We supply robots to university labs, which write their own walking and running software and enter road races. We need a small two-legged running humanoid, battery-powered, that they can fit out and repair themselves.

1. Volume: 100 a year.
2. Standing straight, at most 850 mm tall over everything on its head, and at most 12 kg with its battery, so that one person can lift it.
3. Each foot can be placed and turned in every direction. Each arm swings, spreads, twists and bends at the elbow. The head turns and nods.
4. Hip swing, knee and ankle pitch each give 18 N m at peak. Leg joints reach 70 rpm.
5. It carries 10 kg on its body, standing on both feet, and 0.5 kg in each hand at any reach.
6. The supply is 22.2 V, to suit our chargers. It runs 45 minutes on a charge at 170 W average. The pack is changed without tools and can be charged in place.
7. A stop button on the robot and one on the remote each take power from all joints while the computer keeps running. The robot will fall: flat ground under its back must not press the buttons.
8. It carries the labs' computer (90 x 58 x 20 mm, four holes at 82 x 50 mm, 5 V, 12 W) and a depth camera (90 x 25 x 25 mm, two M3 holes 45 mm apart).
9. In races the right hand holds our mascot, an empty 90 ml feeding bottle 41 mm across. No hand has to grip.
10. It runs on dry roads and lab floors. A lab must be able to replace any joint's drive with hex keys and cutters.
11. Aim for 10,000 euros to make. The maker is a precision machine shop with two fitters and no budget for moulds or dies.

---

**What one leg has to hold**

Free placing of a foot takes six axes a leg. The arms need four each and the head two, so I have 22 driven axes, or 2,200 drives a year. Whatever a drive costs, I pay 22 times.

I plan for 10.15 kg. About 1.9 kg of each leg hangs below its hip's roll axis, which lies 76 mm from the middle. On one leg, that hip holds the other 8.3 kg. The free leg pulls their centre 1.9 x 76 / 8.3 = 17 mm past the middle, so the torque is 8.3 x 9.81 x 0.093 = 7.6 N m. A landing at 2.5 g asks 19 N m.

An arm held out level carries 0.5 kg at 220 mm, which is 1.1 N m. Its own 1.1 kg, with the centre at most about 80 mm out, adds 0.9 N m.

**One drive in three sizes**

Strain wave gears would be compact and free of backlash. At an assumed 300 euros each they take 6,600 of the 10,000 euros before any motor is bought. A single planetary stage of 6:1 is cheap, but 5 N m at the joint then asks 0.83 N m of the motor. A stator 46 mm across and 8 mm long gives 0.17 N m, so the stack would have to grow to about 40 mm.

I take two planetary stages in one fixed ring, with the same teeth in both, so one broach cuts the ring. In the legs, sun 12 and ring 60 give 6 x 6 = 36:1. The motor's 0.17 N m becomes 6.1 N m, of which I rate 5 after losses. Arms and neck use sun 12 and ring 54, 30.25:1: 0.1 N m gives the arms 2.5 N m, and 0.035 N m gives the neck 0.9, again after losses.

The second stage bears the torque, so in the legs its planets are 7 mm wide on 4 mm pins. At 18 N m each of three pins, on a 10.8 mm radius, takes 556 N. That acts 3.9 mm from the flange: 556 x 3.9 / 6.28 = 345 MPa in hardened bearing steel. The pins run on through the 7075 flange and dowel the driven link, which saves separate dowels. Suns and planets are hobbed from 16MnCr5 and case-hardened; the ring is 42CrMo4.

I expect some 16 arcmin of backlash at a leg's output from the second stage's teeth alone. A brass rod through the hollow suns therefore carries a magnet from the output flange to the driver board, which reads the joint itself as well as the rotor.

Cases are milled from 6061, since die casting needs a die. The leg drive is 50 mm square and 47 long, the arm's 44 square and 44 long, the neck's 38 square and 44 long. A nose for a second output bearing makes the arm's drive 48 long at shoulder pitch and arm yaw, where the arm overhangs. Leg outputs run in one crossed roller bearing, because the hip's roll drive can put its full 18 N m into the pitch output as tilt.

**Packing hips, thighs and ankles**

The two hip pitch drives lie back to back in the pelvis. Case, link and half the roll drive add up to 47 + 4 + 25 = 76 mm, the lever I used above. Putting the yaw drive on top of the hip would add its 47 mm to the height and leave the thigh empty above the knee. In the thigh, its case ends 109 mm below the hip and the knee's begins at 115. Two laser-cut plates, 2.28 mm thick, clasp both.

For the ankle I consider push rods from drives in the calf, which would keep the swinging mass high. Two 50 mm cases take 100 mm of the 135 mm shin, and the knee's case sweeps 33 mm of it, so nothing is left for the ankle. Both drives go into the foot instead, roll ahead of pitch with their axes crossing. The price is a tall toe and more mass to swing.

Knee, ankles, hip roll, shoulder roll and elbow are forked, with an idler bearing opposite the output. The shin leaves 48 mm between its cheeks for a 47 mm drive, while its pilot rim and journal reach 1.5 and 3.3 mm into that drive. A one-piece shin can't be slipped on, so I mill it in two halves, joined by dowels and screws at the waist. Its thinnest driven cheek, at the ankle, is 3.5 mm thick and 19.8 mm deep: 18,000 / (3.5 x 19.8² / 6) = 79 MPa, against about 240 MPa at yield.

**A torso round the battery**

Two laser-cut plates stand 44 mm apart, so the shoulder drives fit between them. Two webs and the milled pelvis close them to a box. The pack, 72 x 130 x 44 mm, slides through windows in both plates on a lined tray. A rear door with two thumb screws holds it; no wire hangs on the door, and the charger's plug passes through it. Holes of 8 mm in the tray let a key reach the hip drives' inner screws.

The computer stands on the front plate and the power board on the back one. Power and a CAN pair run from drive to drive along each limb, and leads are tied on both sides of a joint. A leg's six drives at rated torque and top speed take 6 x 2.35 = 14.1 A, under a 15 A fuse. The motor switch stays on only while the stop button, the receiver's fail-safe contact and the controller all conduct. The computer's converter is fed ahead of it.

Shells, limb covers, head and shoes are sintered in nylon with walls of mostly 1.8 mm. At 100 robots a year that needs no mould. The left hand is a bought rubber ball, and the right one a clamp for the bottle.

**Putting it together**

The fitters build and close the drives first, then pelvis, tray, plates and torso drives. Legs and arms are built on the bench and hung on. Boards, battery and most lead ties follow, and covers last. For a repair the covers come off with the limbs in place. A torso drive also needs the shells off. For a hip or shoulder drive the computer and the power board follow, and for a hip the webs, which stand over its outer screws.

**Check against the brief**

What I still ask for below is missing from the model that follows, and all of it holds up release.

- Tooling: met; no piece that the shop makes needs a mould or die of its own.
- Volume: to be tested. Two fitters at about 1,700 hours a year have 34 hours for each robot, its 22 drives included.
- Height: met. The crown is at 701 mm, and the aerials reach about 750 of the 850 allowed.
- Mass: met, 10.15 kg against 12.
- Movements: met with 22 axes, with two limits coupled in the controller. Ankle roll narrows beyond 15 degrees of pitch, to 3 degrees at 45. The right arm stays 10 degrees out while the bottle passes the thigh. There are no mechanical stops, so how far a limp joint can pull its leads must be worked out.
- 18 N m peak: rated so, to be tested. I estimate up to 1,440 MPa on the second sun's teeth.
- 70 rpm: rated so, to be tested.
- 10 kg on the body: missed. Straight legs bear it with little torque, but I give it no mount, and it must rest on the frame, not on the shells. The torso plates need a mount that passes the shells and leaves door and stop button free; its strength and mass are to be worked out. Walking with it asks 7.6 + 98 x 0.076 = 15 N m of the hip's roll, so not for long.
- 0.5 kg in a hand: about 2 N m at the shoulder against 2.5 rated, so met in torque. Held out sideways, it also tilts the shoulder's thin output bearings, which is to be tested. The left ball offers no hold, so a load there is tied on or takes the ball's M6 stud.
- 45 minutes: 22.2 x 6 / 170 = 0.78 h, with little reserve; to be tested. The time asked takes 96% of a new pack's charge, so an aged one misses it. The pack needs more capacity, and its room and mass are open.
- Pack change and charging: the change is met, with two thumb screws and one plug pair. The pack has the 22.2 V asked, but I must still ask whether the chargers' plugs fit its 5.5 x 2.1 mm socket.
- Stop: met in the circuit; its speed is to be tested. There are no brakes, so the robot folds when stopped. To spare hands and feet, the back plate ends over each shoulder in an ear with an 8 mm eye, which stands out of the shell for an overhead strap in the lab. Two straps to a bar 300 mm long, hung by its middle 300 mm above the eyes, pass the aerials while the head is level, and the face while it turns no more than 55 degrees. They hang without slack, so that they catch at most about twice the robot's weight. Tipped 45 degrees, each ear then takes 10.15 x 9.81 x 2 x 0.71 / 2 = 71 N across. At a screw hole 29 mm below the eye that makes 71 x 29 / (15.6 x 2.28² / 6) = 152 MPa, against about 240 at yield. With 10 kg on the body it would be 302 MPa, so the ears must be thickened before a loaded robot hangs there. The driver boards short the motors' phases when power goes, from a stored charge, since the stop cuts the boards' own supply too. How fast it then sinks is to be tested.
- Buttons: met in shape; two ribs stand 3 mm prouder than the buttons. They are 1.6 mm nylon and stand out furthest on the back, so I have yet to work out whether they survive a fall.
- Computer, camera, bottle: met in size, with holes at 82 x 50 mm, M3 screws 45 mm apart and a 41 mm clamp. How hot the computer's 12 W make the torso needs a trial.
- Repair with hex keys and cutters: met; socket screws hold every drive, its leads plug in, and ties are cut.
- Dry roads and lab floors: the soles have a 3 mm rubber tread, whose grip and wear are untested.
- Cost: not costed; parts and hours must be priced against the 10,000 euros. The shared gear sets, printed covers, missing brakes and plain hands serve it.

Running is missed as yet, and stays the weak spot. One-leg stance exceeds the 5 N m rating, so the drivers back off when the windings' thermistors run hot, and a 2.5 g landing asks 1 N m more than the hip roll's peak, and I expect about as much at the ankle. The hip roll's motor therefore needs a stack of at least 8 x 7.6 / 5 = 12.2 mm, wound to keep 70 rpm, and a longer fork. At top speed 7.6 N m would take the leg to 14.1 + 2.35 x 2.6 / 5 = 15.3 A, so near that speed its driver must hold it to 5 N m, which keeps the leg at 14.1 A under its 15 A fuse. Its gears, its driver board and the ankle's drives must be worked out and tested for 19 N m.

design.py (build123d, millimetres) builds the pieces and their assembly, and ends with product, the parts list, where each made piece names the folder of its shop programs. Its other words: bodies: what moves as one, the first standing still; joins: how the copies of a body hold; joints: a tree, each at 0 in the pose drawn; couples: gears, screws, belts and cables; order: each copy with the way it comes from, and how far; show: about six seconds of the product at work; carries: the load of its use; yearly: how many are made in a year; spec: the ratings, loads, sizes and flows of such a product; drives: what moves each axis; tools: tool points with their payload; balances: it walks, flies, swims or balances; harnesses: wires and cables with their ends, holds and runs, cut to length; tolerances: datums, sizes and fits that matter, by piece. Part 1 of 4:

FILE: design.py
"""Small running humanoid: 22 joint modules of one family, milled links and printed covers, in mid-stride.

Each body has its own frame: x to the robot's left, y to its back, z up, with the limbs hanging straight.
"""
import math
from collections import defaultdict
from dataclasses import dataclass, replace
from functools import cache

from build123d import *


def polar(r, angle):
    return r * math.cos(math.radians(angle)), r * math.sin(math.radians(angle))


def frame(origin, z, x=None):
    """The place at origin whose z axis (and x axis) point as given."""
    return Plane(origin=origin, z_dir=z, x_dir=x).location


def way(place, local=(0, 0, 1)):
    """A direction of that place, in the frame that the place stands in."""
    return (place * Pos(local)).position - place.position


def seated(origin, output, sockets):
    """The place of a module whose output face lies at origin."""
    return frame(origin, output, Vector(sockets).cross(Vector(output)))


LEFT, RIGHT, BACK, FRONT, ABOVE, BELOW = (1, 0, 0), (-1, 0, 0), (0, 1, 0), (0, -1, 0), (0, 0, 1), (0, 0, -1)
FLIP = Rot(180, 0, 0)

# ---------------------------------------------------------------- sizes: fits and screws
LEAD_IN = 0.3  # chamfer on seats, spigots and shaft ends
PRESS = 0.03  # interference of press fits between made pieces
BEARING_FIT = 0.01  # interference of bearing rings
SLIP = 0.04  # play of running fits and bonded seats
THREAD = {1.6: (0.35, 1.25), 2.5: (0.45, 2.05), 3: (0.5, 2.5), 6: (1, 5)}  # pitch, tap drill
CLEAR = {1.6: 1.8, 2.5: 2.9, 2.9: 3.4, 3: 3.4}  # ISO 273 medium
SINK = {1.6: 3.5, 2.5: 5.2, 2.9: 6.6, 3: 6.2}  # counterbores
TAPPING, TAPPING_L, TAPPING_PILOT, TAPPING_GRIP, BOSS_D = 2.9, 13, 2.3, 2.5, 7.5  # screws into nylon
CLINCH_HOLE, INSERT_D, INSERT_L, INSERT_BOSS_D = 4.2, 4, 6, 8  # M2.5 self-clinching standoffs; M3 heat-set inserts


# ---------------------------------------------------------------- sizes: joint modules, insides
@dataclass(frozen=True)
class GearSet:
    """Two planetary stages with the same teeth in one fixed ring; the second is wider, for its torque."""
    name: str
    module: float
    sun: int
    planet: int
    ring_d: float
    carrier_d: float
    face: float  # of the second stage
    bush: tuple  # of its planets: bore, outside, length

    ring = property(lambda g: g.sun + 2 * g.planet)
    orbit = property(lambda g: g.module * (g.sun + g.planet) / 2)
    stage = property(lambda g: 1 + g.ring / g.sun)
    spline_d = property(lambda g: g.module * (g.sun + 2 * (SHIFT + SPLINE_ADDENDUM)))
    ring_l = property(lambda g: COLLAR_T + THRUST_T + g.face + CARRIER_T + FIRST_FACE + 4 * END_PLAY)
    sun_l = property(lambda g: CARRIER_T + END_PLAY + g.face)
    pin_d = property(lambda g: g.bush[0])
    pin_seat = property(lambda g: g.pin_d - 0.02)


LARGE = GearSet("Large", 0.6, 12, 24, 41, 28, 7, (4, 5.5, 6))  # 36 : 1
SMALL = GearSet("Small", 0.5, 12, 21, 32, 22, 5, (3, 4.5, 5))  # 30.25 : 1
PRESSURE_ANGLE, SHIFT, BACKLASH = 20, 0.3, 0.02  # suns are shifted out, planets and rings in
SPLINE_ADDENDUM, SPLINE_DEDENDUM = 0.2, 0.85  # in modules, where the second sun sits in the carrier
FIRST_FACE, CARRIER_T, END_PLAY, COLLAR_T, THRUST_T = 3, 2.5, 0.1, 1.3, 0.3
RING_RIM_W, RING_RIM_H, HUB_LIP = 1.3, COLLAR_T + THRUST_T, 1  # shoulders for the bearing's outer ring and for the magnets
RING_NIP = 0.12  # the bearing's width tolerance: the flange ends so far short of its link, which therefore clamps the inner ring
RING_KNURL = (3, 4.5)  # from its rear end and from its front end: carries the torque when the warm case has outgrown the press fit
RING_SPIGOT = 2  # the ring stands out of the gear case and centres the motor case
SPLIT_GAP = 0.2  # at the seam of gear case and motor case, so that the case screws clamp outer ring, ring gear and bulkhead washer
PIN_D, PIN_ANGLES, PIN_PRESS, PIN_SHORT = 3, (30, 150, 270), 0.012, 0.2  # planet pins end so far inside their bushes
PIN_COLLAR, DOWEL_L, CARRIER_HOLE = (0.5, 1), 2.1, 2.5  # an output pin's collar (height, length) and outer end; the seat of a carrier pin's shank
FIRST_BUSH, BUSH_PLAY = (PIN_D, 4.5, FIRST_FACE), 0.03  # wrapped bushes ISO 3547
PROUD, PILOT_H = 0.5, 1.5  # the output face stands so far before the case, and before its bearing
CASE_LIP, SEAL_GAP = 1.1, 0.25  # the lip before the outer ring; before open rollers it runs on to the link's rim, as a greased gap seal
MOTOR_L, BULKHEAD_T, CAP_L, CAP_WALL, CAP_FLOOR = 16.2, 1.5, 9.8, 1.2, 1
BOARD_WELL, CAP_SPIGOT, CAP_PLAY = 3.2, 1.2, 0.02  # the motor case's well centres the driver board and the rear cap
STACK, STACK_AT, WINDING_H, STATOR_RIM, AIR_GAP, SLOTS, POLES = 8, 4.2, 2.2, 1, 0.4, 12, 14
PHASE_ANGLES, PHASE_LEAD_D, PHASE_HOLE = (-45, -15, 15), 1, 1.3
NTC_PITCH, NTC_LEAD_D, NTC_HOLE = 1.6, 0.4, 0.7  # leads of the thermistor in the windings
KEY_R, KEY_H, KEY_BLEND, KEY_ANGLE = 2, 0.8, 4.2, -45  # a lobe in the seat clocks the stator, behind one of its teeth
SHAFT_D, SHAFT_BORE, SHAFT_COLLAR_D, SHAFT_COLLAR_L = 4, 2.7, 5, END_PLAY + THRUST_T
ROTOR_BEARING = (4, 9, 4)  # 684
TOWER_D, TOWER_LIP = 11.6, 0.8
HUB_END, HUB_WEB, HUB_BORE, HUB_NOSE = 13.2, 3.7, 12.6, END_PLAY - SHAFT_COLLAR_L - 2 * ROTOR_BEARING[2]
JOURNAL_D = SHAFT_D + 0.005  # k5
ROD_D, ROD_PLAY, ROD_TAP = 2.4, 0.02, 4.4  # the output encoder's rod: drawn bar h9, tapped in its front end
ROD_END, ROD_GRIP = Pos(0, 0, -3.2), 1.2  # one screw from the output face draws it into its locked seat; pushed out from there, it lifts off with the motor half
RING_MAGNET, OUTPUT_MAGNET = (12, 7, 1.5), (4, 1.5, 1.5)  # the ring has as many poles as the motor, and so no field at the output's sensor
MAGNET_PILOT, MAGNET_ROOM = 1, 0.5  # the hub centres the ring, and runs clear of the output's magnet
ROTOR_SEAT = ROTOR_BEARING[1] - BEARING_FIT
IDLER_DEPTH, IDLER_RELIEF, IDLER_BOSS_H = 3.5, 0.3, 4.6  # the idler's seat in the rear cap, whose boss stays clear of the sockets' pins
BOARD_T, BOARD_GAP, DRIVER_SCREW, DRIVER_SCREW_L, DRIVER_TAP = 1.6, 0.15, 1.6, 5, 4
CAP_POST_R = 3.6
SOCKET_PITCH, SOCKET_GAP = 2.5, 4.6  # two Molex Nano-Fit sockets side by side: from pin to pin, and from one's last pin to the other's first
SOCKET_L, PLUG_H, PEG_BACK, PEG_D, PEG_RELIEF = 10.38, 5.1, 3.2, 1.7, (3.8, 2.2)
RELIEF_W, RELIEF_T, RELIEF_BAR = 6, 1.6, 4  # strain reliefs on the modules' mounting holes: foot and head, and the bar between
POST_REACH, POST_H, POST_TIE, ANCHOR_L, ANCHOR_H = 9.4, 15, 11.5, 15, 3.8
FLUTE_R, FLUTE_DEPTH, FLUTE_PITCH = 6, 0.4, 14  # two along each flank of the leg module
FAR_SOCKET = 2  # the leg module's third socket stands so much further out


@dataclass(frozen=True)
class Module:
    """Output face at z = 0, case below it, sockets toward +y."""
    name: str
    side: float
    corner: float
    gears: GearSet
    bearing: tuple  # bore, outside, width
    abutment: float  # of the flange's shoulder, the least that the bearing's maker asks
    rim_d: float  # of the links' pilot rim, which bears on the inner ring
    stator_d: float
    gap_d: float
    magnet_bore: float
    tie: float  # case screws, from the axis in x and y
    screw: float
    bolt_r: float
    bolts: int
    mount: float  # side holes, from the middle of each flank
    rows: tuple  # side holes, behind the output face
    tap: float
    ways: int  # of each socket
    fuse: float  # of its limb, A
    amps: float  # from the supply, at rated torque and top speed
    board_screw: tuple  # and a second one opposite, in the board's frame
    motor_nm: float
    rating: tuple  # rated N m, peak N m, rpm
    finish: str
    idler: tuple = (10, 15, 4)  # 6700
    paired: bool = False  # a second output bearing, in a round nose

    nose = property(lambda m: m.paired * m.bearing[2])
    case_name = property(lambda m: "Shoulder" if m.paired else m.name)
    output_name = property(lambda m: "Shoulder" if m.paired else m.gears.name)
    ring_z = property(lambda m: -PILOT_H - m.bearing[2] - m.nose)
    wall_z = property(lambda m: m.ring_z - m.gears.ring_l)
    split_z = property(lambda m: m.wall_z + RING_SPIGOT)
    board_z = property(lambda m: m.wall_z - MOTOR_L)
    length = property(lambda m: CAP_L - m.board_z)
    half = property(lambda m: m.side / 2)
    mouth = property(lambda m: min(m.half - 2, 21))  # of the sockets
    coil_r = property(lambda m: (m.stator_d + m.gap_d) / 4)
    cap_z = property(lambda m: m.board_z - BOARD_WELL)
    register = property(lambda m: 2 * round(math.hypot(m.tie, m.tie) - CAP_POST_R + CAP_WALL, 1))  # of the well, inside the case screws
    rod_z = property(lambda m: m.wall_z - HUB_END - OUTPUT_MAGNET[2])
    idler_seat = property(lambda m: m.idler[1] - BEARING_FIT)
    idler_sunk = property(lambda m: m.idler[2] + IDLER_SHOULDER - IDLER_DEPTH - IDLER_GAP)  # in its cheek
    socket_span = property(lambda m: (m.ways - 1) * SOCKET_PITCH)
    socket_x = property(lambda m: (m.socket_span + SOCKET_GAP) / 2)
    window = property(lambda m: 4 * m.socket_x)
    ntc_leads = property(lambda m: [(m.coil_r + 0.5, s * NTC_PITCH / 2) for s in (-1, 1)])
    board_at = property(lambda m: Pos(0, 0, m.board_z) * Rot(0, 180, 0))


BLACK = "black anodised"
LEG = Module("Leg", 50, 4, LARGE, (30, 41, 5), 32.4, 33.6, 46, 30, 23, 21, 3, 11, 6, 17, (7, 33), 6.5, 6, 15, 2.35, (21.5, -12.5), 0.17, (5, 18, 70), "aluminium", (10, 19, 5))  # idler 6800
ARM = Module("Arm", 44, 3.5, SMALL, (25, 32, 4), 26.6, 27.4, 40, 25.5, 19, 18.5, 2.5, 8.5, 3, 14.5, (7, 32), 5, 4, 8, 1.9, (18.8, -11), 0.1, (2.5, 10, 120), BLACK)
NECK = Module("Neck", 38, 2.5, SMALL, (25, 32, 4), 26.6, 27.4, 32, 21, 15, 16, 2.5, 8.5, 3, 12, (5, 28), 5, 4, 2, 0.6, (15.8, -8.6), 0.035, (0.9, 2.7, 100), BLACK)
SHOULDER = replace(ARM, paired=True, rows=tuple(row + ARM.bearing[2] for row in ARM.rows))  # at shoulder pitch and arm yaw, where the arm overhangs the output
CASE_SCREW, CASE_SCREW_L, CASE_TAP, CASE_SINK = 2.5, 30, 5.6, 2.7
LIMBS, LIMB_DRIVES = (LEG, LEG, ARM, ARM, NECK), {LEG: 6, ARM: 4, NECK: 2}
MAIN_FUSE, LOGIC_AMPS, SWING = 40, 0.7, 2 / 3  # a joint that swings to and fro has this share of its top speed as its mean

# ---------------------------------------------------------------- sizes: skeleton
LINK_T, CHEEK_T, SHEET_T = 4, 3, 2.28  # driven links, idler cheeks, laser-cut plates
LINK_GRIP, DOWEL_HOLE = 2.2, 3.03  # under the sunk heads of the output screws
FLANGE_POSITION, LINK_POSITION = (0.02, 0.02), (0.04, 0.025)  # tolerance zones of an output's pilot and pin holes: the four fits go in at once
IDLER_GAP, IDLER_SHOULDER, IDLER_RECESS_D = 1, 0.5, 25
LIP_T, LIP_L, FIT = 2.5, 12, 0.05  # lips that clasp a module's flanks, and their play a side
HIP_X, YAW_DROP, THIGH, SHIN, ANKLE_H = LEG.length + LINK_T + LEG.half, 62, 140, 135, 45
SHOULDER_X, SHOULDER_Z, UPPER_ARM, FOREARM = 128, 150, 110, 110
NECK_Y, NECK_Z, NECK_RISE, HEAD_Z = NECK.half - ARM.half, 228, 24, 85
HIP_Z = 293.6

# Ranges from upright standing; forward, outward and bending count positive. They are the controller's limits, as usual in such robots
RANGES = {"hip pitch": (-100, 100), "hip roll": (-15, 60), "thigh yaw": (-60, 60), "knee": (0, 130), "ankle pitch": (-45, 45), "ankle roll": (-25, 25),
          "shoulder pitch": (-150, 150), "shoulder roll": (0, 120), "arm yaw": (-90, 90), "elbow": (0, 115), "neck yaw": (-80, 80), "neck pitch": (-30, 30)}
# The controller couples two limits: it narrows the ankle's roll beyond 15 degrees of pitch, to 3 at 45, where the shoe nears the shin;
# and it keeps the right arm 10 degrees out while the bottle passes the thigh
POSE = {"right hip pitch": -9, "right hip roll": -7, "right thigh yaw": 0, "right knee": 51, "right ankle pitch": 12, "right ankle roll": 0,
        "left hip pitch": 35, "left hip roll": -1, "left thigh yaw": -2, "left knee": 68, "left ankle pitch": 33, "left ankle roll": 0,
        "right shoulder pitch": 13, "right shoulder roll": 36, "right arm yaw": -8, "right elbow": 38,
        "left shoulder pitch": -5, "left shoulder roll": 36, "left arm yaw": 0, "left elbow": 15, "neck yaw": 5, "neck pitch": 3}

# Output faces, in the frames of the bodies that they join.
HIP_PITCH = frame((-LEG.half - LINK_T, 0, 0), LEFT, BACK)
HIP_ROLL = seated((0, -LEG.length / 2, 0), FRONT, ABOVE)
THIGH_YAW = seated((0, 0, -YAW_DROP), ABOVE, LEFT)
KNEE = seated((-LEG.length / 2, 0, 0), RIGHT, BACK)
KNEE_CASE = Pos(0, 0, -THIGH) * KNEE
ANKLE_PITCH = seated((-LEG.length / 2, 0, 0), RIGHT, ABOVE)
ANKLE_OUT = Pos(0, 0, -SHIN) * ANKLE_PITCH
TOE_Y = -LEG.half - 0.5 - LEG.length  # the two ankle modules stand clear of each other
ANKLE_ROLL = seated((0, TOE_Y, 0), FRONT, ABOVE)
HUB_L, HUB_DISC_D, HUB_DISC_T, YOKE_X, YOKE_T, YOKE_W = 14, 66, 2, 30, 7, 34  # the lead winds round the hub
SHOULDER_REACH = YOKE_X + YOKE_T + HUB_DISC_T + HUB_L
SHOULDER_PITCH = frame((-SHOULDER_REACH, 0, 0), LEFT, BACK)
SHOULDER_ROLL = seated((0, -ARM.length / 2, 0), FRONT, LEFT)
ARM_YAW = seated((0, 0, -ARM.half - LINK_T), ABOVE, BACK)
ELBOW = seated((-ARM.length / 2, 0, 0), RIGHT, ABOVE)
ELBOW_OUT = Pos(0, 0, -UPPER_ARM) * ELBOW
NECK_YAW = seated((0, 0, -NECK_RISE), ABOVE, BACK)
NECK_YAW_CASE = Pos(0, NECK_Y, NECK_Z) * NECK_YAW
NECK_PITCH = seated((20, 0, 0), LEFT, BACK)
HIP_CASES = {s: seated((s * LEG.length, 0, 0), (s, 0, 0), BACK) for s in (-1, 1)}
SHOULDER_CASES = {s: seated((s * (SHOULDER_X - SHOULDER_REACH), 0, SHOULDER_Z), (s, 0, 0), ABOVE) for s in (-1, 1)}
HAND = {1: Pos(), -1: Rot(0, 180, 0)}  # a left piece turned over is the right one

# ---------------------------------------------------------------- sizes: links
EYE_R, FORK_BASE_T, FORK_SCREW_X = 17.5, 7, 11
FORK_BACK = LEG.length / 2 + IDLER_GAP
FORK_SCREWS = [frame((x, FORK_BACK, FORK_BASE_T / 2 - YAW_DROP), BACK) for x in (-FORK_SCREW_X, FORK_SCREW_X)]
HIP_COVER_SCREW = frame((0, -LEG.length / 2 - LINK_T, -42), FRONT)
YOKE_BACK, YOKE_ROWS = ARM.length / 2 + IDLER_GAP, (-11, 11)
YOKE_SCREWS = {toward: [frame((-YOKE_X - YOKE_T / 2, y, z), toward) for z in YOKE_ROWS] for toward, y in ((FRONT, -ARM.length / 2), (BACK, YOKE_BACK))}
LEAD_HOLE_Y, LEAD_HOLE_D = 28.5, 6
SADDLE_X, SADDLE_W, SADDLE_T, SADDLE_BORE = 26, 5.5, 2, 4  # clamps the arm's lead on the idler cheek; its screws stand beside the yoke's
SADDLE_AT = frame((-SADDLE_X, YOKE_BACK + CHEEK_T, 0), BACK, ABOVE)
SADDLE_SCREWS = [SADDLE_AT * Pos(z, 0) for z in YOKE_ROWS]
SHIN_HALF, SHIN_WAIST, SHIN_FILLET, KNEE_CROTCH, ANKLE_CROTCH, CROTCH_R, ANKLE_CHEEK_X = 29, 12, 6, 42, 84, 4, 25.5
SHIN_SIDE = ((-EYE_R, 0), (-20, -35), (-12, -70), (-8, -90), (-EYE_R, -SHIN), (EYE_R, -SHIN), (11, -85), (8, -50), (-5, -35), (14, -10))
SHIN_FLARE = ((SHIN_HALF, -48), (SHIN_WAIST, -54), (SHIN_WAIST, -72), (SHIN_HALF, -78))
SHIN_SCREWS = [frame((0, y, z), LEFT) for y, z in ((-4, -58), (-1, -68))]
SHIN_DOWELS = [frame((0, y, -63), LEFT) for y in (-8, 4)]
ANKLE_PLATE_T, ANKLE_PLATE_W, ANKLE_POST_W, ANKLE_POST_T = 3, 42, 22, 4
ANKLE_KEEL, ANKLE_RIDGE = (12, 5.5), (2, 1.5)  # the keel takes the toe's push, the ridge squares the roll module
HEEL_FACE = frame((0, LEG.half + FIT + ANKLE_POST_T, 0), BACK)
HEEL_Y, POST_T, FOOT_Z, FOOT_T = HEEL_FACE.position.Y + IDLER_SHOULDER, 7, -35, SHEET_T
TOE_SCREWS = [frame((x, TOE_Y - POST_T / 2, FOOT_Z), BELOW) for x in (-12, 12)]
HEEL_SCREWS = [frame((x, HEEL_Y + POST_T / 2, FOOT_Z), BELOW) for x in (-6, 6)]
SHOE_SCREWS = [frame((s * x, y, FOOT_Z), BELOW) for x, y in ((22.5, -77), (16, 54)) for s in (-1, 1)]
WRIST_T, WRIST_W, STEM_D, STEM_FOOT_D, STEM_FOOT_L, STUD, BALL_D = 4.5, 43, 12, 30, 19, 6, 28
STUD_L = {"Left": 10, "Right": 14}  # threaded, for the ball; plain, for the bottle's band
WRIST_Z = -ARM.half - WRIST_T
STEM_PILOT = (6, 3)
STEM_SCREWS = [Pos(x, 0, WRIST_Z) for x in (-8, 8)]
STEM_END = {"Left": FOREARM - 12, "Right": FOREARM - 30}
NECK_FORK_X, NECK_FORK_TOP = (-11.5, 19), 16
HEAD_SEAT_Z, HEAD_SEAT_T, HEAD_BRACKET_W = 32, 4, 30
HEAD_SCREWS = [Pos(x, y, HEAD_SEAT_Z) for x, y in ((-2, 0), (14, -9), (14, 9))]

# ---------------------------------------------------------------- sizes: torso frame and what it carries
PELVIS_W, PELVIS_WALL, PELVIS_DECK, PELVIS_Z = 90, 3, 4, (-29, 43)
PELVIS_CORNER = (11, 13)  # cut back where the thighs swing inward
RIB_X, RIB_T, RIB_TOP = (-27, 0, 27), 7, 51.5
PLATE_OUTLINE = ((42, 43), (60, 54), (60, 100), (68, 120), (68, 172), (58, 188), (46, 188), (40, 172))
PLATE_BACK = ARM.half + SHEET_T
RIB_SCREWS = {toward: [frame((x, toward[1] * ARM.half, (PELVIS_Z[1] + RIB_TOP) / 2), toward) for x in RIB_X] for toward in (FRONT, BACK)}
TRAY_SCREWS = [Pos(x, y, RIB_TOP) for x in RIB_X[::2] for y in (-7, 7)]
BATTERY, BATTERY_Y, TRAY_T, TRAY_H, TRAY_L, BATTERY_PLAY = (72, 130, 44), -62, 1.21, 16, 120, 0.5
LINER_T, LINER_LIFT, LINER_RIB_W, LINER_RIBS = 0.8, 1.7, 2, (-33, -21, 0, 21, 33)  # the pack slides on it, with its play under the plates' edge guards
PAD_D, PAD_T, PAD_SQUEEZED = 18, 5, 4.2  # two foam rings on the door press it against the tray's stop
WEB_X, WEB_T, WEB_Z, WEB_WINDOWS, WEB_WINDOW_W = 43, 6, (47, 127), ((57, 71), (83, 117)), 30  # two webs close the plates to a box
WEB_SCREWS = {toward: [frame((0, toward[1] * ARM.half, z), toward) for z in (WEB_Z[0] + 5, WEB_Z[1] - 5)] for toward in (FRONT, BACK)}
WEBS = [Pos(s * WEB_X, 0) for s in (1, -1)]
GUARD_T, GUARD_H, GUARD_L = 1, 5, 72
KEY_HOLES, KEY_HOLE_D = [(s * (LEG.length - LEG.rows[1]), y) for s in (-1, 1) for y in (-LEG.mount, LEG.mount)], 8  # over the hip modules' inner screws
TRAY_INNER, TRAY_FRONT, TRAY_NECK, TRAY_STOP_W = BATTERY[0] / 2 + BATTERY_PLAY + LINER_T, BATTERY_Y - LINER_T, 4, 30
BATTERY_Z, BATTERY_END = RIB_TOP + TRAY_T + LINER_LIFT + LINER_T, BATTERY_Y + BATTERY[1]
BATTERY_AT = Pos(0, BATTERY_Y + BATTERY[1] / 2, BATTERY_Z)
GUARD_Z = BATTERY_Z + BATTERY[2] + BATTERY_PLAY
PULL_LOOP, PULL_LOOP_T = (30, 16, 8), 1.2
MAIN_BOARD, MAIN_BOARD_Z, BOARD_STANDOFF = (92, 56), 133, 8
MAIN_BOARD_AT = frame((0, ARM.half + BOARD_STANDOFF, MAIN_BOARD_Z), BACK, RIGHT)
MAIN_HOLES = [(s * x, y) for x, y in ((41, -23), (41, 23)) for s in (-1, 1)]
LEAD_PADS, LEAD_PAD_HOLE = [(-31.5 + 7.2 * k, -22) for k in (0, 1)], 3  # the battery lead is soldered in
FUSE_PEG, FUSE_PEG_HOLE = (-10.6, -22), 2.4  # under the main fuse's holder, for blade fuses ISO 8820-3
STAY_T, STAY_W, STAY_H, STAY_TIE, STAY_OFF = 3, 9, 20, 15, 4.7  # the battery lead is tied to a stay, so far over the board and beside its pads
STAY_AT = MAIN_BOARD_AT * Pos(*MAIN_HOLES[0], BOARD_T)
STAY_LEAD = (Vector(LEAD_PADS[0]) + LEAD_PADS[1]) / 2 - MAIN_HOLES[0]
LIMB_SOCKETS = {"right leg": (40, -11.5, True), "left leg": (-39, -11.5, True), "right arm": (29, 23, False), "left arm": (-27, 23, False), "neck": (0, 23, False)}  # J2 to J6
BOARD_SCREWS = [MAIN_BOARD_AT * Pos(x, y) for x, y in MAIN_HOLES]
COMPUTER, COMPUTER_AT = (90, 58, 20), frame((0, -ARM.half - BOARD_STANDOFF, MAIN_BOARD_Z), FRONT, LEFT)
COMPUTER_HOLES = [(x, y) for x in (-41, 41) for y in (-25, 25)]
COMPUTER_SCREWS = [COMPUTER_AT * Pos(x, y) for x, y in COMPUTER_HOLES]
IMU, IMU_AT = (18, 22, 10), frame((WEB_X + WEB_T / 2, 0, 77), LEFT, ABOVE)
IMU_SCREWS = [IMU_AT * Pos(0, y) for y in (-14, 14)]
NECK_SPACER, NECK_WINDOW = (33, 9, ARM.half - NECK_Y - NECK.half), (29, 15)  # ties the neck's yaw module to a bridge of the back plate, over a window for its plugs
NECK_SPACER_AT = frame((0, ARM.half, NECK_Z - NECK_RISE - NECK.rows[1]), FRONT, LEFT)
NECK_TIES, NECK_POST = [NECK_SPACER_AT * Pos(x, 0, NECK_SPACER[2]) * FLIP for x in (-NECK.mount, NECK.mount)], NECK_SPACER_AT * FLIP
SHELL_POSTS, SHELL_GRIP = {"belly": ((52, 61),), "chest": ((56, 121), (52, 181))}, 3.7
STRAP_EYES, STRAP_EYE_D, STRAP_EAR_R, STRAP_EAR_ROOT = [(s * 52, 210) for s in (-1, 1)], 8, 7.5, 183.5  # the back plate's ears stand out of the shell, for an overhead strap

# ---------------------------------------------------------------- sizes: skin
# Rows: z, half width, front, back, fullness in front and behind.
WALL, SEAM = 1.8, 0.3
TORSO = ((41, 54, -58, 70, 3.5, 3), (46, 68, -68, 82, 3.5, 3), (60, 81, -74, 90, 3.3, 3), (80, 87, -76, 93, 3.1, 3), (120, 91, -78, 97, 3, 3), (150, 91, -76, 99, 3, 3),
         (172, 88, -67, 96, 3, 2.9), (190, 79, -54, 84, 3, 2.7), (201, 61, -45, 62, 2.8, 2.5), (205, 46, -42, 44, 2.3, 2.3))
CHEST = ((110, 90, -77, 96, 3, 3), (118, 93, -83, 97, 3, 3), (128, 93, -83, 97, 3, 3), (150, 92, -78, 99, 3, 3), (172, 89, -68, 96, 3, 2.9), (190, 80, -55, 84, 3, 2.7),
         (201, 62, -46, 62, 2.8, 2.5), (205, 46, -42, 44, 2.3, 2.3))
CHEST_EDGE = ((0, 112), (78, 112), (78, 128), (66, 160), (62, 215), (0, 215))  # seen from the front
TRIM_LINE, TRIM_W, TRIM_T = ((26, 114), (60, 133), (102, 158)), 7, 1.5  # seen from the side
VENTS, VENT_PITCH, VENT, VENT_Z = 6, 6, (6, 2.5), 160  # air outlet over the display
BELLY_SLOT, BELLY_SLOT_Z = (13, 3.5), 55
COLLAR_D, COLLAR_BORE, COLLAR_TOP = 76, 70, 208
SHOULDER_RING_D, SHOULDER_RING_X = 72, 92
PANEL_HALF, PANEL_Z, PANEL_SEAT_Y = 39, (100.2, 149), 88
PANEL_SCREWS = [frame((x, PANEL_SEAT_Y, z), BACK) for x in (-33, 33) for z in (106, 143)]
DOOR_Z, DOOR_EAR = (52, PANEL_Z[0] - SEAM), (54, 66.5)  # its ears leave finger room on both sides of the pack
DOOR_ROW, DOOR_SEAT_Y, DOOR_GRIP, THUMB_SCREW, CHARGE_PORT = 73.5, 83, 6, (12, 2.5, 10), 11
DOOR_SCREWS = [frame((x, DOOR_SEAT_Y, DOOR_ROW), BACK) for x in (-47, 47)]
DOOR_PILLARS = [frame((x, BATTERY_END + PAD_SQUEEZED, DOOR_ROW), BACK) for x in (-26, 26)]  # the charger's plug goes in through the right one
PLUG_PAIR, PLUG_LEDGE = (2, 81, 91), (-14, 18, 77, 100, 80, 82.8)  # the battery's plugs rest on a ledge of the door
BUTTON_D, BUTTON_HOLE, BUTTON_PAD = 14, 12.2, 4
BUTTON_GUARD, BUTTON_GUARD_PITCH = (42, 1.6, 5), 17.8  # two ribs keep the ground off the buttons
BUTTONS = [frame((x, 97, 110), BACK, RIGHT) for x in (11, -11)]
DISPLAY, DISPLAY_AT = (42, 22, 4), frame((0, 94, 134), BACK, RIGHT)
CAMERA, CAMERA_AT = (90, 25, 25), frame((0, -81, 168), FRONT, LEFT)
CAMERA_SCREWS = [Pos(x, 0) * FLIP for x in (-22.5, 22.5)]
RADIO, RADIO_AT = (60, 32, 11), Pos(22, 66, 201) * Rot(-20, 0, 0)
HIP_COVER = ((-61.5, 33, -32, 32, 4.2, 4.2), (-45, 26.5, -32, 32, 5.5, 5.5), (-25, 21.8, -31, 31, 8, 8), (0, 21.5, -31, 31, 10, 10), (23, 21.5, -31, 31, 10, 10))
HIP_COVER_R, HIP_WINDOW_Z = 21, -42
THIGH_COVER = ((-160, 33, -29, 29, 4.5, 4.5), (-130, 35, -31.5, 31.5, 5, 5), (-100, 36.5, -32, 32, 4.2, 4.2), (-76, 35.5, -32, 32, 4.2, 4.2), (-62.5, 33.5, -32, 32, 4.2, 4.2))
THIGH_SEAM_Y, ARM_SEAM_Y, COVER_STANDOFF, COVER_BOSS_D = 21, 20, 4, 8  # each cover comes off to the front, its lid to the back
THIGH_COVER_ROWS = {FRONT: (-70, -112), BACK: (-70, -88)}
THIGH_COVER_SCREWS = {toward: [frame((0, toward[1] * (LEG.half + COVER_STANDOFF), z), toward) for z in rows] for toward, rows in THIGH_COVER_ROWS.items()}
KNEE_WINDOW_Z, KNEE_HOLLOW_Z = -128, -95
ARM_COVER = ((-130, 31, -26, 27, 5, 5), (-99, 31.5, -26.5, 28, 4.6, 4.6), (-59, 32, -27, 31, 4.3, 4.3), (-27, 31.5, -26.5, 31, 4.3, 4.3))
ELBOW_WINDOW_Z, ARM_PLUGS_Z, INNER_CHEEK_Z = -75, -60, -114
SHOULDER_CAP = ((ARM.half, 20.5), (32.5, 14), (32.5, -26), (ARM.half, -26))  # seen from the front
SHOE = ((-42, 30, -76, 64, 6, 2.6), (-37, 34, -85, 72, 7, 2.6), (-28, 36, -86, 74, 8, 2.6), (-10, 37, -86, 72, 8, 2.6), (8, 37, -85, 64, 8, 2.6), (24, 32, -85, 50, 8, 2.6),
        (32, 24, -84, 40, 8, 2.6), (35, 15, -80, 34, 8, 2.6))
TREAD_T, WELT_Z = 3, -31
TOE_LINE = ((-52, -45), (-58, -22), (-58, 2), (-44, 18), (-54, 40))  # where the toe cap ends, seen from the side
SHOE_COLLAR = ((-44, 18), (-25, 4), (18, 4), (38, 15), (90, 12))  # top edge of the quarter
SHOE_SEAMS, SHOE_SEAM = (((10, -19), 140, 0), ((33, 1), 40, 80)), (1.4, 0.6)  # over the rand and before the heel counter: middle, length, slope; width and depth
SHOE_EYELETS, EYELET_D = ((-26, -9), (-4, -9), (18, -9)), 2.5
HEAD = ((0, 72), (37, 57), (60, 24), (68, -18), (64, -56), (54, -83))  # radius, y
FACE_D, FACE_T, FACE_CROWN, FACE_TILT = 105, 2, 4, 4
BROW, BROW_Z = (70.5, 76, 24), 12  # half axes of the ridge; the halves part just under it
HEAD_JOINT = [Pos(x, y, HEAD_Z + 5) for x, y in ((-51, -57), (51, -57))]
HEAD_PEG = Pos(0, 65, HEAD_Z + 5)
ANTENNA_D, ANTENNA_L, ANTENNA_FOOT_D, ANTENNA_FOOT_H, ANTENNA_NECK, ANTENNA_LEAN, ANTENNA_Y, ANTENNA_SEAT = 19, 55, 54, 17, 7, 40, -19, 69.5
ANTENNAS = [Pos(0, ANTENNA_Y, HEAD_Z) * Rot(0, s * ANTENNA_LEAN, 0) * Pos(0, 0, ANTENNA_SEAT) for s in (-1, 1)]
BOTTLE_D, BOTTLE_BASE, BOTTLE_WALL, BOTTLE_PUNT, BAND_W, BAND_T = 41, -36, 1.2, (28, 4), 14, 2.5
BOTTLE_AT = Pos(2, 2, -FOREARM - 7) * Rot(0, 0, -51) * Rot(0, 78, 0)
BAND_SLIT, BAND_LUG, BAND_SPIGOT, BAND_LOCK_GRIP = 3, 8, STUD - 0.1, 2.5
BAND_LOCK = frame((-BAND_SPIGOT / 2, 0, -STEM_END["Right"] - STUD_L["Right"] / 2), RIGHT)  # a cross screw keeps the bottle's heading
BAND_SCREW = BOTTLE_AT * Pos(-BOTTLE_D / 2 - BAND_LUG / 2, 9, 4) * Rot(-90, 0, 0)  # behind the stem


# ---------------------------------------------------------------- features that many pieces share
UP = (Align.CENTER, Align.CENTER, Align.MIN)
DOWN = (Align.CENTER, Align.CENTER, Align.MAX)
TAPS = defaultdict(list)  # tapped holes, by piece


def turned(*profile):
    """The solid of a half section (radius, z) about the z axis."""
    with BuildPart() as body:
        with BuildSketch(Plane.XZ):
            Polygon(*profile, align=None)
        revolve(axis=Axis.Z)
    return body.part


def bush(bore, d, z0, z1, c=LEAD_IN):
    """A ring with chamfered edges."""
    a, b = bore / 2, d / 2
    return turned((a + c, z0), (b - c, z0), (b, z0 + c), (b, z1 - c), (b - c, z1), (a + c, z1), (a, z1 - c), (a, z0 + c))


@cache
def seat(d, depth, c=LEAD_IN):
    """Cutter for a bore with its lead-in, from z = 0 down."""
    return turned((0, -depth), (d / 2, -depth), (d / 2, -c), (d / 2 + c, 0), (0, 0))


@cache
def spigot(d, height, c=LEAD_IN):
    """A round boss with its lead-in, from z = 0 up."""
    return turned((0, 0), (d / 2, 0), (d / 2, height - c), (d / 2 - c, height), (0, height))


@cache
def tap_cutter(d, depth, through):
    pitch, core = THREAD[d]
    if through:
        return turned((0, -depth), (d / 2, -depth), (d / 2, 0), (0, 0))
    floor = depth + 1.6 * pitch
    return turned((0, -floor - 0.3 * core), (core / 2, -floor), (core / 2, -depth), (d / 2, -depth), (d / 2, 0), (0, 0))


def tapped(piece, places, d, depth, through=False):
    """Cutters for tapped holes that go in against each place's z; they are listed as the piece's threads."""
    for place in places:
        TAPS[piece].append({"male": False, "d": d, "pitch": THREAD[d][0], "from": tuple(place.position), "to": tuple((place * Pos(0, 0, -depth)).position)})
    return [place * tap_cutter(d, depth, through) for place in places]


@cache
def screw_cutter(d, grip, sink):
    r, head = CLEAR[d] / 2, SINK[d] / 2
    return turned((0, -grip), (r, -grip), (r, 0), *([(head, 0), (head, sink)] if sink else []), (0, sink))


def screw_holes(places, d, grip, sink=0):
    """Cutters for screws into the tapped holes at places: grip under the head, and a counterbore above it."""
    return [place * Pos(0, 0, grip) * screw_cutter(d, grip, sink) for place in places]


def flank_holes(m, flanks=(0, 90, 180, 270)):
    """Mouths of a module's mounting holes; a flank is named by the angle of its normal."""
    return [Rot(0, 0, a) * frame((m.half, u, -row), (1, 0, 0)) for a in flanks for row in m.rows for u in (-m.mount, m.mount)]


def mounts(m, at, toward, near=None):
    """Those on the flank that looks toward, of the module placed at; with near, only the ones on that side."""
    places = [at * hole for hole in flank_holes(m) if way(at * hole).dot(Vector(toward)) > 0.9]
    return [p for p in places if near is None or (p.position - at.position).dot(Vector(near)) > 0]


def bolt_circle(m):
    return [Pos(polar(m.bolt_r, 90 * (m.bolts == 3) + 360 * k / m.bolts)) for k in range(m.bolts)]


def pin_circle(g):
    return [Pos(polar(g.orbit, a)) for a in PIN_ANGLES]


def case_corners(m, z=0):
    return [Pos(x, y, z) for x in (-m.tie, m.tie) for y in (-m.tie, m.tie)]


def board_screws(m):
    return [Pos(s * Vector(m.board_screw)) for s in (-1, 1)]


def bus_nets(m, limb=""):
    """From pin 1 of a socket on; the legs' sockets have two contacts for each pole."""
    poles = m.ways // 2 - 1
    return [f"VM{limb}"] * poles + ["GND"] * poles + [f"CANH{limb}", f"CANL{limb}"]


def lasting(m, drives):
    """The mean supply current of so many drives, all swinging at rated torque and up to top speed."""
    return round(SWING * m.amps * drives, 1)


def pilot_rim(m, out):
    """The rim of a driven link: it centres on the output flange and clamps the bearing's inner ring."""
    bore, r = (m.bearing[0] + SLIP) / 2, m.rim_d / 2
    return out * turned((bore, 0), (bore, LEAD_IN - PILOT_H), (bore + LEAD_IN, -PILOT_H), (r, -PILOT_H), (r, 0))


def output_holes(m, out, grip, sink=0):
    """Cutters for a driven link's screws and its three dowels."""
    dowel = turned((0, 0), (DOWEL_HOLE / 2, 0), (DOWEL_HOLE / 2, grip + sink), (0, grip + sink))
    return screw_holes([out * p for p in bolt_circle(m)], m.screw, grip, sink) + [out * p * dowel for p in pin_circle(m.gears)]


def idler_stub(m, place):
    """Journal and shoulder for an idler bearing, standing on a cheek's face."""
    r, top = m.idler[0] / 2 - 0.01, IDLER_SHOULDER + m.idler[2] - 0.2
    return place * turned((0, 0), (r + 0.8, 0), (r + 0.8, IDLER_SHOULDER), (r, IDLER_SHOULDER), (r, top - LEAD_IN), (r - LEAD_IN, top), (0, top))


def idler_face(m, at):
    return at * Pos(0, 0, -m.length - IDLER_GAP - m.idler_sunk)


def idler_recess(m, at):
    """Cutter for the room in a cheek for the bearing, which stands out of the rear cap."""
    return rod(idler_face(m, at), IDLER_RECESS_D, m.idler_sunk)


def rod(place, d, length):
    """A cylinder along the z axis of place."""
    return place * Solid.make_cylinder(d / 2, length)


def block(x0, x1, y0, y1, z0, z1):
    return Pos(x0, y0, z0) * Solid.make_box(x1 - x0, y1 - y0, z1 - z0)


def across(y):
    """The plane at y whose sketch axes are x and z; it extrudes toward the front."""
    return Plane.XZ.offset(-y)


def even(rows, count):
    """Rows at even steps, on curves through the given ones that never overshoot them."""
    steps = [math.hypot(b[0] - a[0], max(abs(v - u) for u, v in zip(a[1:4], b[1:4]))) for a, b in zip(rows, rows[1:])]
    rates = [[(v - u) / h for u, v in zip(a, b)] for a, b, h in zip(rows, rows[1:], steps)]
    slopes = [rates[0], *([2 * p * q / (p + q) if p * q > 0 else 0 for p, q in zip(a, b)] for a, b in zip(rates, rates[1:])), rates[-1]]
    for i in range(count):
        s, k = i * sum(steps) / (count - 1), 0
        while k < len(steps) - 1 and s > steps[k]:
            s, k = s - steps[k], k + 1
        t, h = s / steps[k], steps[k]
        yield [(1 + 2 * t) * (1 - t) ** 2 * a + t * (1 - t) ** 2 * h * p + t * t * (3 - 2 * t) * b + t * t * (t - 1) * h * q
               for a, b, p, q in zip(rows[k], rows[k + 1], slopes[k], slopes[k + 1])]


def section(z, half, front, back, n_front, n_back, count=32):
    """A closed outline at z; n is 2 for an ellipse and 8 for nearly square."""
    points = []
    for k in range(count):
        c, s = polar(1, (k + 0.5) * 360 / count + 90)
        n = n_back if s > 0 else n_front
        r = (abs(c) ** n + abs(s) ** n) ** (-1 / n)
        points.append((half * r * c, (front + back) / 2 + (back - front) / 2 * r * s, z))
    return Wire([Edge.make_spline(points, periodic=True, parameters=list(range(count + 1)))])


@cache
def skin(rows, wall=0, ends=(0, 0)):
    """The smooth solid through rows, or with wall the room inside it; ends shifts its bottom and top inward."""
    inner = []
    for k, (z, half, front, back, *n) in enumerate(rows):
        a, b = rows[max(k - 1, 0)], rows[min(k + 1, len(rows) - 1)]
        dx, df, db = (wall * min(math.hypot(1, (b[i] - a[i]) / (b[0] - a[0])), 3) for i in (1, 2, 3))
        lift = ends[0] * (k == 0) - ends[1] * (k == len(rows) - 1)
        if abs(lift) >= abs(wall):
            dx = df = db = wall
        inner.append((z + lift, half - dx, front + df, back - db, *n))
    return Solid.make_loft([section(*row) for row in even(inner, 2 * len(rows))])


# ---------------------------------------------------------------- joint module: case
def case_outline(m):
    with BuildSketch() as outline:
        Rectangle(m.side, m.side)
        chamfer(outline.vertices(), m.corner)
        if m is LEG:
            with PolarLocations(m.half + FLUTE_R - FLUTE_DEPTH, 4), GridLocations(0, FLUTE_PITCH, 1, 2):
                Circle(FLUTE_R, mode=Mode.SUBTRACT)
    return outline.sketch


def cap_room(m):
    """The room in the rear cap, between its four corner posts."""
    side = m.side - 2 * CAP_WALL
    with BuildSketch() as room:
        Rectangle(side, side)
        with GridLocations(2 * (m.tie + CAP_POST_R), 2 * (m.tie + CAP_POST_R), 2, 2):
            RectangleRounded(4 * CAP_POST_R, 4 * CAP_POST_R, CAP_POST_R, mode=Mode.SUBTRACT)
        fillet([v for v in room.vertices() if max(abs(v.X), abs(v.Y)) > side / 2 - 0.01], 1.7)
    return room.sketch


def board_well(m, inset=0):
    """A square whose corners are arcs of the register."""
    side = m.side - 2 * (CAP_WALL + inset)
    with BuildSketch() as well:
        Rectangle(side, side)
        Circle(m.register / 2 - inset, mode=Mode.INTERSECT)
        fillet(well.vertices(), KEY_BLEND - inset)
    return well.sketch


def socket_windows(m):
    with BuildSketch() as windows:
        with Locations((0, m.half)):
            Rectangle(m.window, 10)
        if m is LEG:
            with Locations((0, -m.half)):
                Rectangle(m.window / 2, 10)  # a third socket lets the chain leave on the far flank
    return windows.sketch


def keyed(d):
    """A stator's outline, and that of its seat."""
    with BuildSketch() as outline:
        Circle(d / 2)
        with Locations(polar(d / 2 + KEY_R - KEY_H, KEY_ANGLE)):
            Circle(KEY_R, mode=Mode.SUBTRACT)
        fillet(outline.vertices().sort_by_distance((*polar(d / 2, KEY_ANGLE), 0))[:2], KEY_BLEND)
    return outline.sketch


def make_gear_case(m):
    name, rear = f"{m.case_name} gear case", m.split_z + SPLIT_GAP
    with BuildPart() as case:
        with BuildSketch(Plane.XY.offset(rear)):
            add(case_outline(m))
        extrude(amount=-PROUD - m.nose - rear)
        if m.paired:
            add(rod(Pos(0, 0, -PROUD - m.nose), m.bearing[1] + 6, m.nose))
        add(Pos(0, 0, rear) * FLIP * seat(m.bearing[1], -PILOT_H - rear), mode=Mode.SUBTRACT)
        Cylinder(m.rim_d / 2 + SEAL_GAP if m is LEG else m.bearing[1] / 2 - CASE_LIP, PILOT_H, align=DOWN, mode=Mode.SUBTRACT)
        add(rod(Pos(0, 0, -PILOT_H), m.bearing[1] - 2 * CASE_LIP, SEAL_GAP), mode=Mode.SUBTRACT)  # the lip bears on the outer ring only
        add(tapped(name, [c * FLIP for c in case_corners(m, rear)], CASE_SCREW, CASE_TAP), mode=Mode.SUBTRACT)
        add(tapped(name, [h for h in flank_holes(m) if h.position.Z > m.split_z], m.screw, m.tap), mode=Mode.SUBTRACT)
    return case.part


def make_motor_case(m):
    name, seat_l, length = f"{m.name} motor case", 2 * ROTOR_BEARING[2], m.split_z - m.cap_z
    with BuildPart() as case:
        with BuildSketch(Plane.XY.offset(m.cap_z)):
            add(case_outline(m))
        extrude(amount=length)
        with BuildSketch(Plane.XY.offset(m.cap_z)):
            add([board_well(m), socket_windows(m)])
        extrude(amount=BOARD_WELL, mode=Mode.SUBTRACT)
        add(Pos(0, 0, m.split_z) * seat(m.gears.ring_d + 2 * PRESS, RING_SPIGOT + THRUST_T), mode=Mode.SUBTRACT)
        add(rod(Pos(0, 0, m.board_z), m.stator_d + 2 * LEAD_IN, PEG_RELIEF[1]), mode=Mode.SUBTRACT)  # leads the stator in
        with BuildSketch(Plane.XY.offset(m.board_z)):
            add(keyed(m.stator_d + SLIP))
        extrude(amount=MOTOR_L - STACK_AT, mode=Mode.SUBTRACT)
        with BuildSketch(Plane.XY.offset(m.board_z)):
            for s in (-1, 1):
                peg = Vector(s * (m.socket_x + m.socket_span / 2), m.mouth - PEG_BACK)
                SlotCenterPoint(0.9 * peg, peg, PEG_RELIEF[0])  # for the sockets' outer pegs
        extrude(amount=PEG_RELIEF[1], mode=Mode.SUBTRACT)
        with Locations((0, 0, m.wall_z - BULKHEAD_T)):
            Cylinder(m.stator_d / 2 - STATOR_RIM, STACK_AT - BULKHEAD_T, align=DOWN, mode=Mode.SUBTRACT)  # room for the end windings
        with Locations((0, 0, m.wall_z - THRUST_T)):
            Cylinder(TOWER_D / 2, seat_l + TOWER_LIP, align=DOWN)  # bearing tower
            Cylinder(ROTOR_BEARING[1] / 2 - 0.75, MOTOR_L, align=DOWN, mode=Mode.SUBTRACT)
            add(seat(ROTOR_SEAT, seat_l), mode=Mode.SUBTRACT)
        add(screw_holes(case_corners(m, m.cap_z), CASE_SCREW, length), mode=Mode.SUBTRACT)
        add(tapped(name, [h for h in flank_holes(m) if h.position.Z < m.split_z], m.screw, m.tap), mode=Mode.SUBTRACT)
        add(tapped(name, [m.board_at * p for p in board_screws(m)], DRIVER_SCREW, DRIVER_TAP), mode=Mode.SUBTRACT)
    return case.part

def make_rear_cap(m):
    """A spigot on its four posts centres it in the motor case; its middle takes the idler bearing of a fork."""
    height, posts = CAP_L - BOARD_WELL, m.tie + CAP_WALL
    with BuildPart() as cap:
        add(Pos(0, 0, m.cap_z) * (spigot(m.register - CAP_PLAY, CAP_SPIGOT) & block(-posts, posts, -posts, posts, 0, CAP_SPIGOT)))
        with BuildSketch(Plane.XY.offset(m.cap_z)):
            add(case_outline(m))
        extrude(amount=-height)
        with BuildSketch(Plane.XY.offset(CAP_FLOOR - m.length)):
            add([cap_room(m), socket_windows(m)])
        extrude(amount=CAP_L, mode=Mode.SUBTRACT)
        with Locations((0, 0, -m.length)):
            if m is NECK:
                add(make_washer(18, 11, 0.4), mode=Mode.SUBTRACT)  # no fork here: only a shallow ring
            else:
                Cylinder(m.idler[1] / 2 + 1.5, IDLER_BOSS_H, align=UP)
                add(FLIP * seat(m.idler_seat, IDLER_DEPTH), mode=Mode.SUBTRACT)
                Cylinder(m.idler[1] / 2 - 0.9, IDLER_DEPTH + IDLER_RELIEF, align=UP, mode=Mode.SUBTRACT)  # clears the inner ring
        with BuildSketch(Plane.XY.offset(-m.length)):  # open corners for the screw heads
            with GridLocations(2 * m.tie + SINK[CASE_SCREW], 2 * m.tie + SINK[CASE_SCREW], 2, 2):
                RectangleRounded(2 * SINK[CASE_SCREW], 2 * SINK[CASE_SCREW], SINK[CASE_SCREW] / 2)
        extrude(amount=CASE_SINK, mode=Mode.SUBTRACT)
        add(screw_holes(case_corners(m, -m.length), CASE_SCREW, CAP_L), mode=Mode.SUBTRACT)
    return cap.part


def make_driver_board(m):
    """The side with the sockets is up; in the module it looks at the rear cap."""
    with BuildPart() as board:
        with BuildSketch():
            add(board_well(m, BOARD_GAP))
            for d, points in ((PHASE_HOLE, [polar(m.coil_r, a) for a in PHASE_ANGLES]), (NTC_HOLE, m.ntc_leads), (CLEAR[DRIVER_SCREW], board_screws(m))):
                with Locations(points):
                    Circle(d / 2, mode=Mode.SUBTRACT)
            pegs = m.mouth - PEG_BACK
            with Locations([(-m.socket_x, pegs), (m.socket_x, pegs)] + [(0, -pegs - FAR_SOCKET)] * (m is LEG)), GridLocations(m.socket_span, 0, 2, 1):
                Circle(PEG_D / 2, mode=Mode.SUBTRACT)
        extrude(amount=BOARD_T)
    return board.part


def relief_foot():
    with BuildSketch() as foot:
        add(eye_and_arm(RELIEF_W / 2, 5.5, 90))
        Circle(1.6, mode=Mode.SUBTRACT)
    return foot.sketch


def make_lead_post():
    """Cranked over a plug; the lead is tied to it under its head, straight behind the plug."""
    with BuildPart() as post:
        extrude(relief_foot(), amount=RELIEF_T)
        with BuildSketch(Plane.XZ):
            Polygon((3.1, 0), (5.5, 0), (5.5, 5.5), (POST_REACH, 8), (POST_REACH, POST_H), (7, POST_H), (7, 9.5), (3.1, 7), align=None)
        extrude(amount=RELIEF_BAR / 2, both=True)
        add(block(7, POST_REACH, -RELIEF_W / 2, RELIEF_W / 2, POST_H - RELIEF_T, POST_H))
    return post.part


def make_lead_anchor():
    """Where a post has no room: the lead is tied along its raised bar, close to the flank."""
    with BuildPart() as anchor:
        extrude(relief_foot(), amount=RELIEF_T)
        with BuildSketch(Plane.XY.offset(ANCHOR_H)):
            with Locations((ANCHOR_L, 0)):
                Rectangle(ANCHOR_L - 3.1, RELIEF_BAR, align=(Align.MAX, Align.CENTER))
                Rectangle(RELIEF_T, RELIEF_W, align=(Align.MAX, Align.CENTER))
        extrude(amount=-1.8)
        add(block(3.1, 5.5, -RELIEF_W / 2, RELIEF_W / 2, 0, ANCHOR_H))
    return anchor.part


# ---------------------------------------------------------------- joint module: gears
def flank_points(module, teeth, shift, thin, root, tip, count=3):
    """(radius, angle from the tooth's middle) along an involute flank; thin comes off the tooth at the pitch circle."""
    alpha = math.radians(PRESSURE_ANGLE)
    base = module * teeth / 2 * math.cos(alpha)
    half = (math.pi / 2 + 2 * shift * math.tan(alpha) - thin / module) / teeth + math.tan(alpha) - alpha
    low, high = (math.sqrt(max(r / base, 1) ** 2 - 1) for r in (root, tip))
    rolls = [low + (high - low) * k / (count - 1) for k in range(count)]
    return [(base * math.hypot(1, t), math.degrees(half - t + math.atan(t))) for t in rolls]


def tooth_outline(module, teeth, shift, thin, addendum=1, dedendum=1.25, count=5):
    """Corners of a toothed outline with a tooth on +x, as a broach cuts it."""
    root, tip = (module * (teeth / 2 + shift + h) for h in (-dedendum, addendum))
    flank = flank_points(module, teeth, shift, thin, root, tip, count)
    flank = [(root, flank[0][1])] * (flank[0][0] > root + 0.01) + flank
    tooth = [(r, -a) for r, a in flank] + flank[::-1]
    return [polar(r, a + 360 * k / teeth) for k in range(teeth) for r, a in tooth]


@cache
def gear_face(module, teeth, shift):
    """Involute spur teeth, one of them on +x."""
    root, tip = module * (teeth / 2 + shift - 1.25), module * (teeth / 2 + shift + 1)
    flank, pitch = flank_points(module, teeth, shift, BACKLASH, root, tip, 5), 360 / teeth
    (foot_r, foot), (_, top) = flank[0], flank[-1]
    with BuildSketch() as face:
        with BuildLine():
            for middle in (k * pitch for k in range(teeth)):
                for hand in (-1, 1):
                    Line(polar(root, middle + hand * foot), polar(foot_r, middle + hand * foot))
                    Spline([polar(r, middle + hand * a) for r, a in flank])
                CenterArc((0, 0), tip, middle - top, 2 * top)
                CenterArc((0, 0), root, middle + foot, pitch - 2 * foot)
        make_face()
    return face.sketch


def ring_teeth(g):
    return tooth_outline(g.module, g.ring, -SHIFT, -2 * BACKLASH, addendum=1.25, dedendum=0.7, count=3)


def carrier_spline(g):
    """Tight on the flanks and the tips; clear of the hobbed root fillets."""
    return tooth_outline(g.module, g.sun, SHIFT, BACKLASH + 1.5 * PRESS, SPLINE_ADDENDUM - PRESS / 2 / g.module, SPLINE_DEDENDUM, count=6)


def make_ring_gear(g):
    # The straight knurl round its outside is drawn plain
    with BuildPart() as ring:
        add(spigot(g.ring_d + PRESS, g.ring_l))
        chamfer(ring.edges().group_by(Axis.Z)[0], LEAD_IN)
        with Locations((0, 0, g.ring_l)):
            Cylinder(g.ring_d / 2 - RING_RIM_W, RING_RIM_H, align=DOWN, mode=Mode.SUBTRACT)  # bears on the outer ring only
        with BuildSketch():
            Polygon(*ring_teeth(g), align=None)
        extrude(amount=g.ring_l, mode=Mode.SUBTRACT)
    return ring.part


def make_planet(g, face=FIRST_FACE, liner=FIRST_BUSH):
    with BuildPart() as planet:
        extrude(gear_face(g.module, g.planet, -SHIFT), amount=face, dir=(0, 0, 1))
        Hole(liner[1] / 2)
    return planet.part


def make_planet_bush(bore, d, length):
    return bush(bore + BUSH_PLAY, d + PRESS, 0, length, 0.15)


def make_second_sun(g):
    """At one end its teeth are turned down to a spline, which is pressed into the carrier up to the shoulder."""
    with BuildPart() as sun:
        extrude(gear_face(g.module, g.sun, SHIFT), amount=g.sun_l, dir=(0, 0, 1))
        add(make_washer(g.carrier_d, g.spline_d, CARRIER_T), mode=Mode.SUBTRACT)
        Hole(SHAFT_BORE / 2)
    return sun.part


def make_sun_shaft(g):
    """z = 0 is the bulkhead's face; the shaft is hollow for the output encoder's rod."""
    with BuildPart() as shaft:
        with BuildSketch(Plane.XY.offset(END_PLAY)):
            add(gear_face(g.module, g.sun, SHIFT))
        extrude(amount=FIRST_FACE, dir=(0, 0, 1))
        with Locations((0, 0, END_PLAY)):
            Cylinder(SHAFT_COLLAR_D / 2, SHAFT_COLLAR_L, align=DOWN)
        add(FLIP * spigot(JOURNAL_D, HUB_END - MAGNET_ROOM))
        Hole(SHAFT_BORE / 2)
    return shaft.part


def make_carrier(g):
    with BuildPart() as carrier:
        with BuildSketch():
            Circle(g.carrier_d / 2)
            Polygon(*carrier_spline(g), align=None, mode=Mode.SUBTRACT)
            with Locations(pin_circle(g)):
                Circle(CARRIER_HOLE / 2, mode=Mode.SUBTRACT)
        extrude(amount=CARRIER_T)
    return carrier.part


def carrier_pin_profile(stock=0):
    """From the shank's end to the journal's; z = 0 is the shoulder that stops on the carrier. stock: left for grinding."""
    shank, r, end = (CARRIER_HOLE + PIN_PRESS) / 2, PIN_D / 2, PIN_SHORT - END_PLAY - FIRST_FACE
    return [(shank - 0.15, CARRIER_T - 0.1), (shank + stock, CARRIER_T - 0.25 - stock), (shank + stock, 0), (r + stock, 0), (r + stock, end)]


def output_pin_profile(m, stock=0):
    """From the planet's journal, through the flange, to the end that dowels the link; the collar is shut in between flange and link."""
    r, dowel, floor = m.gears.pin_d / 2, PIN_D / 2 + stock, -RING_NIP - PIN_COLLAR[1]
    collar, end = r + PIN_COLLAR[0], m.ring_z - COLLAR_T - THRUST_T - END_PLAY - m.gears.face + PIN_SHORT
    return [(r - 0.2, end), (r + stock, end + 0.2 + stock), (r + stock, floor), (collar, floor), (collar, -RING_NIP),
            (dowel, -RING_NIP), (dowel, DOWEL_L - LEAD_IN - stock), (PIN_D / 2 - LEAD_IN, DOWEL_L)]


def make_planet_pin(profile):
    return turned((0, profile[0][1]), *profile, (0, profile[-1][1]))


def make_bulkhead_washer(g):
    """Clamped under the ring gear: the first planets run against it, and it keeps the rotor's bearings in."""
    return make_washer(g.ring_d - 0.2, ROTOR_BEARING[1] - 1.2, THRUST_T)


def make_flange_washer(m):
    """Turns with the flange: the second planets and their sun run against it."""
    with BuildPart() as washer:
        with BuildSketch():
            Circle(m.bearing[0] / 2)
            Circle(SHAFT_BORE / 2, mode=Mode.SUBTRACT)
            with Locations(pin_circle(m.gears)):
                Circle(m.gears.pin_d / 2 + 0.1, mode=Mode.SUBTRACT)
        extrude(amount=THRUST_T)
    return washer.part


def make_output_flange(m):
    """Also the second carrier: its three planet pins run through it and dowel the driven link."""
    back, face = m.ring_z - COLLAR_T, Pos(0, 0, -RING_NIP)
    with BuildPart() as flange:
        with Locations((0, 0, back)):
            add(spigot(m.bearing[0] + BEARING_FIT, -RING_NIP - back))
            Cylinder(m.abutment / 2, COLLAR_T, align=UP)
        add([rod(ROD_END * FLIP, ROD_D, -back), *screw_holes([ROD_END], DRIVER_SCREW, ROD_GRIP, -back)], mode=Mode.SUBTRACT)  # the encoder's rod is drawn onto the floor
        with Locations([face * p for p in pin_circle(m.gears)]):
            CounterBoreHole(m.gears.pin_seat / 2, m.gears.pin_d / 2 + PIN_COLLAR[0] + 0.1, PIN_COLLAR[1])
        add(tapped(f"{m.output_name} output flange", [face * p for p in bolt_circle(m)], m.screw, -RING_NIP - back, through=True), mode=Mode.SUBTRACT)
    return flange.part


def make_encoder_rod(m):
    """Holds the output's magnet, on a shouldered tip, before the driver board."""
    r, tip, shoulder, end = (ROD_D - ROD_PLAY) / 2, (OUTPUT_MAGNET[1] - SLIP) / 2, m.rod_z + OUTPUT_MAGNET[2], ROD_END.position.Z
    with BuildPart() as holder:
        add(turned((0, m.rod_z), (tip, m.rod_z), (tip, shoulder), (r, shoulder), (r, end), (0, end)))
        add(tapped(f"{m.output_name} encoder rod", [ROD_END], DRIVER_SCREW, ROD_TAP), mode=Mode.SUBTRACT)
    return holder.part
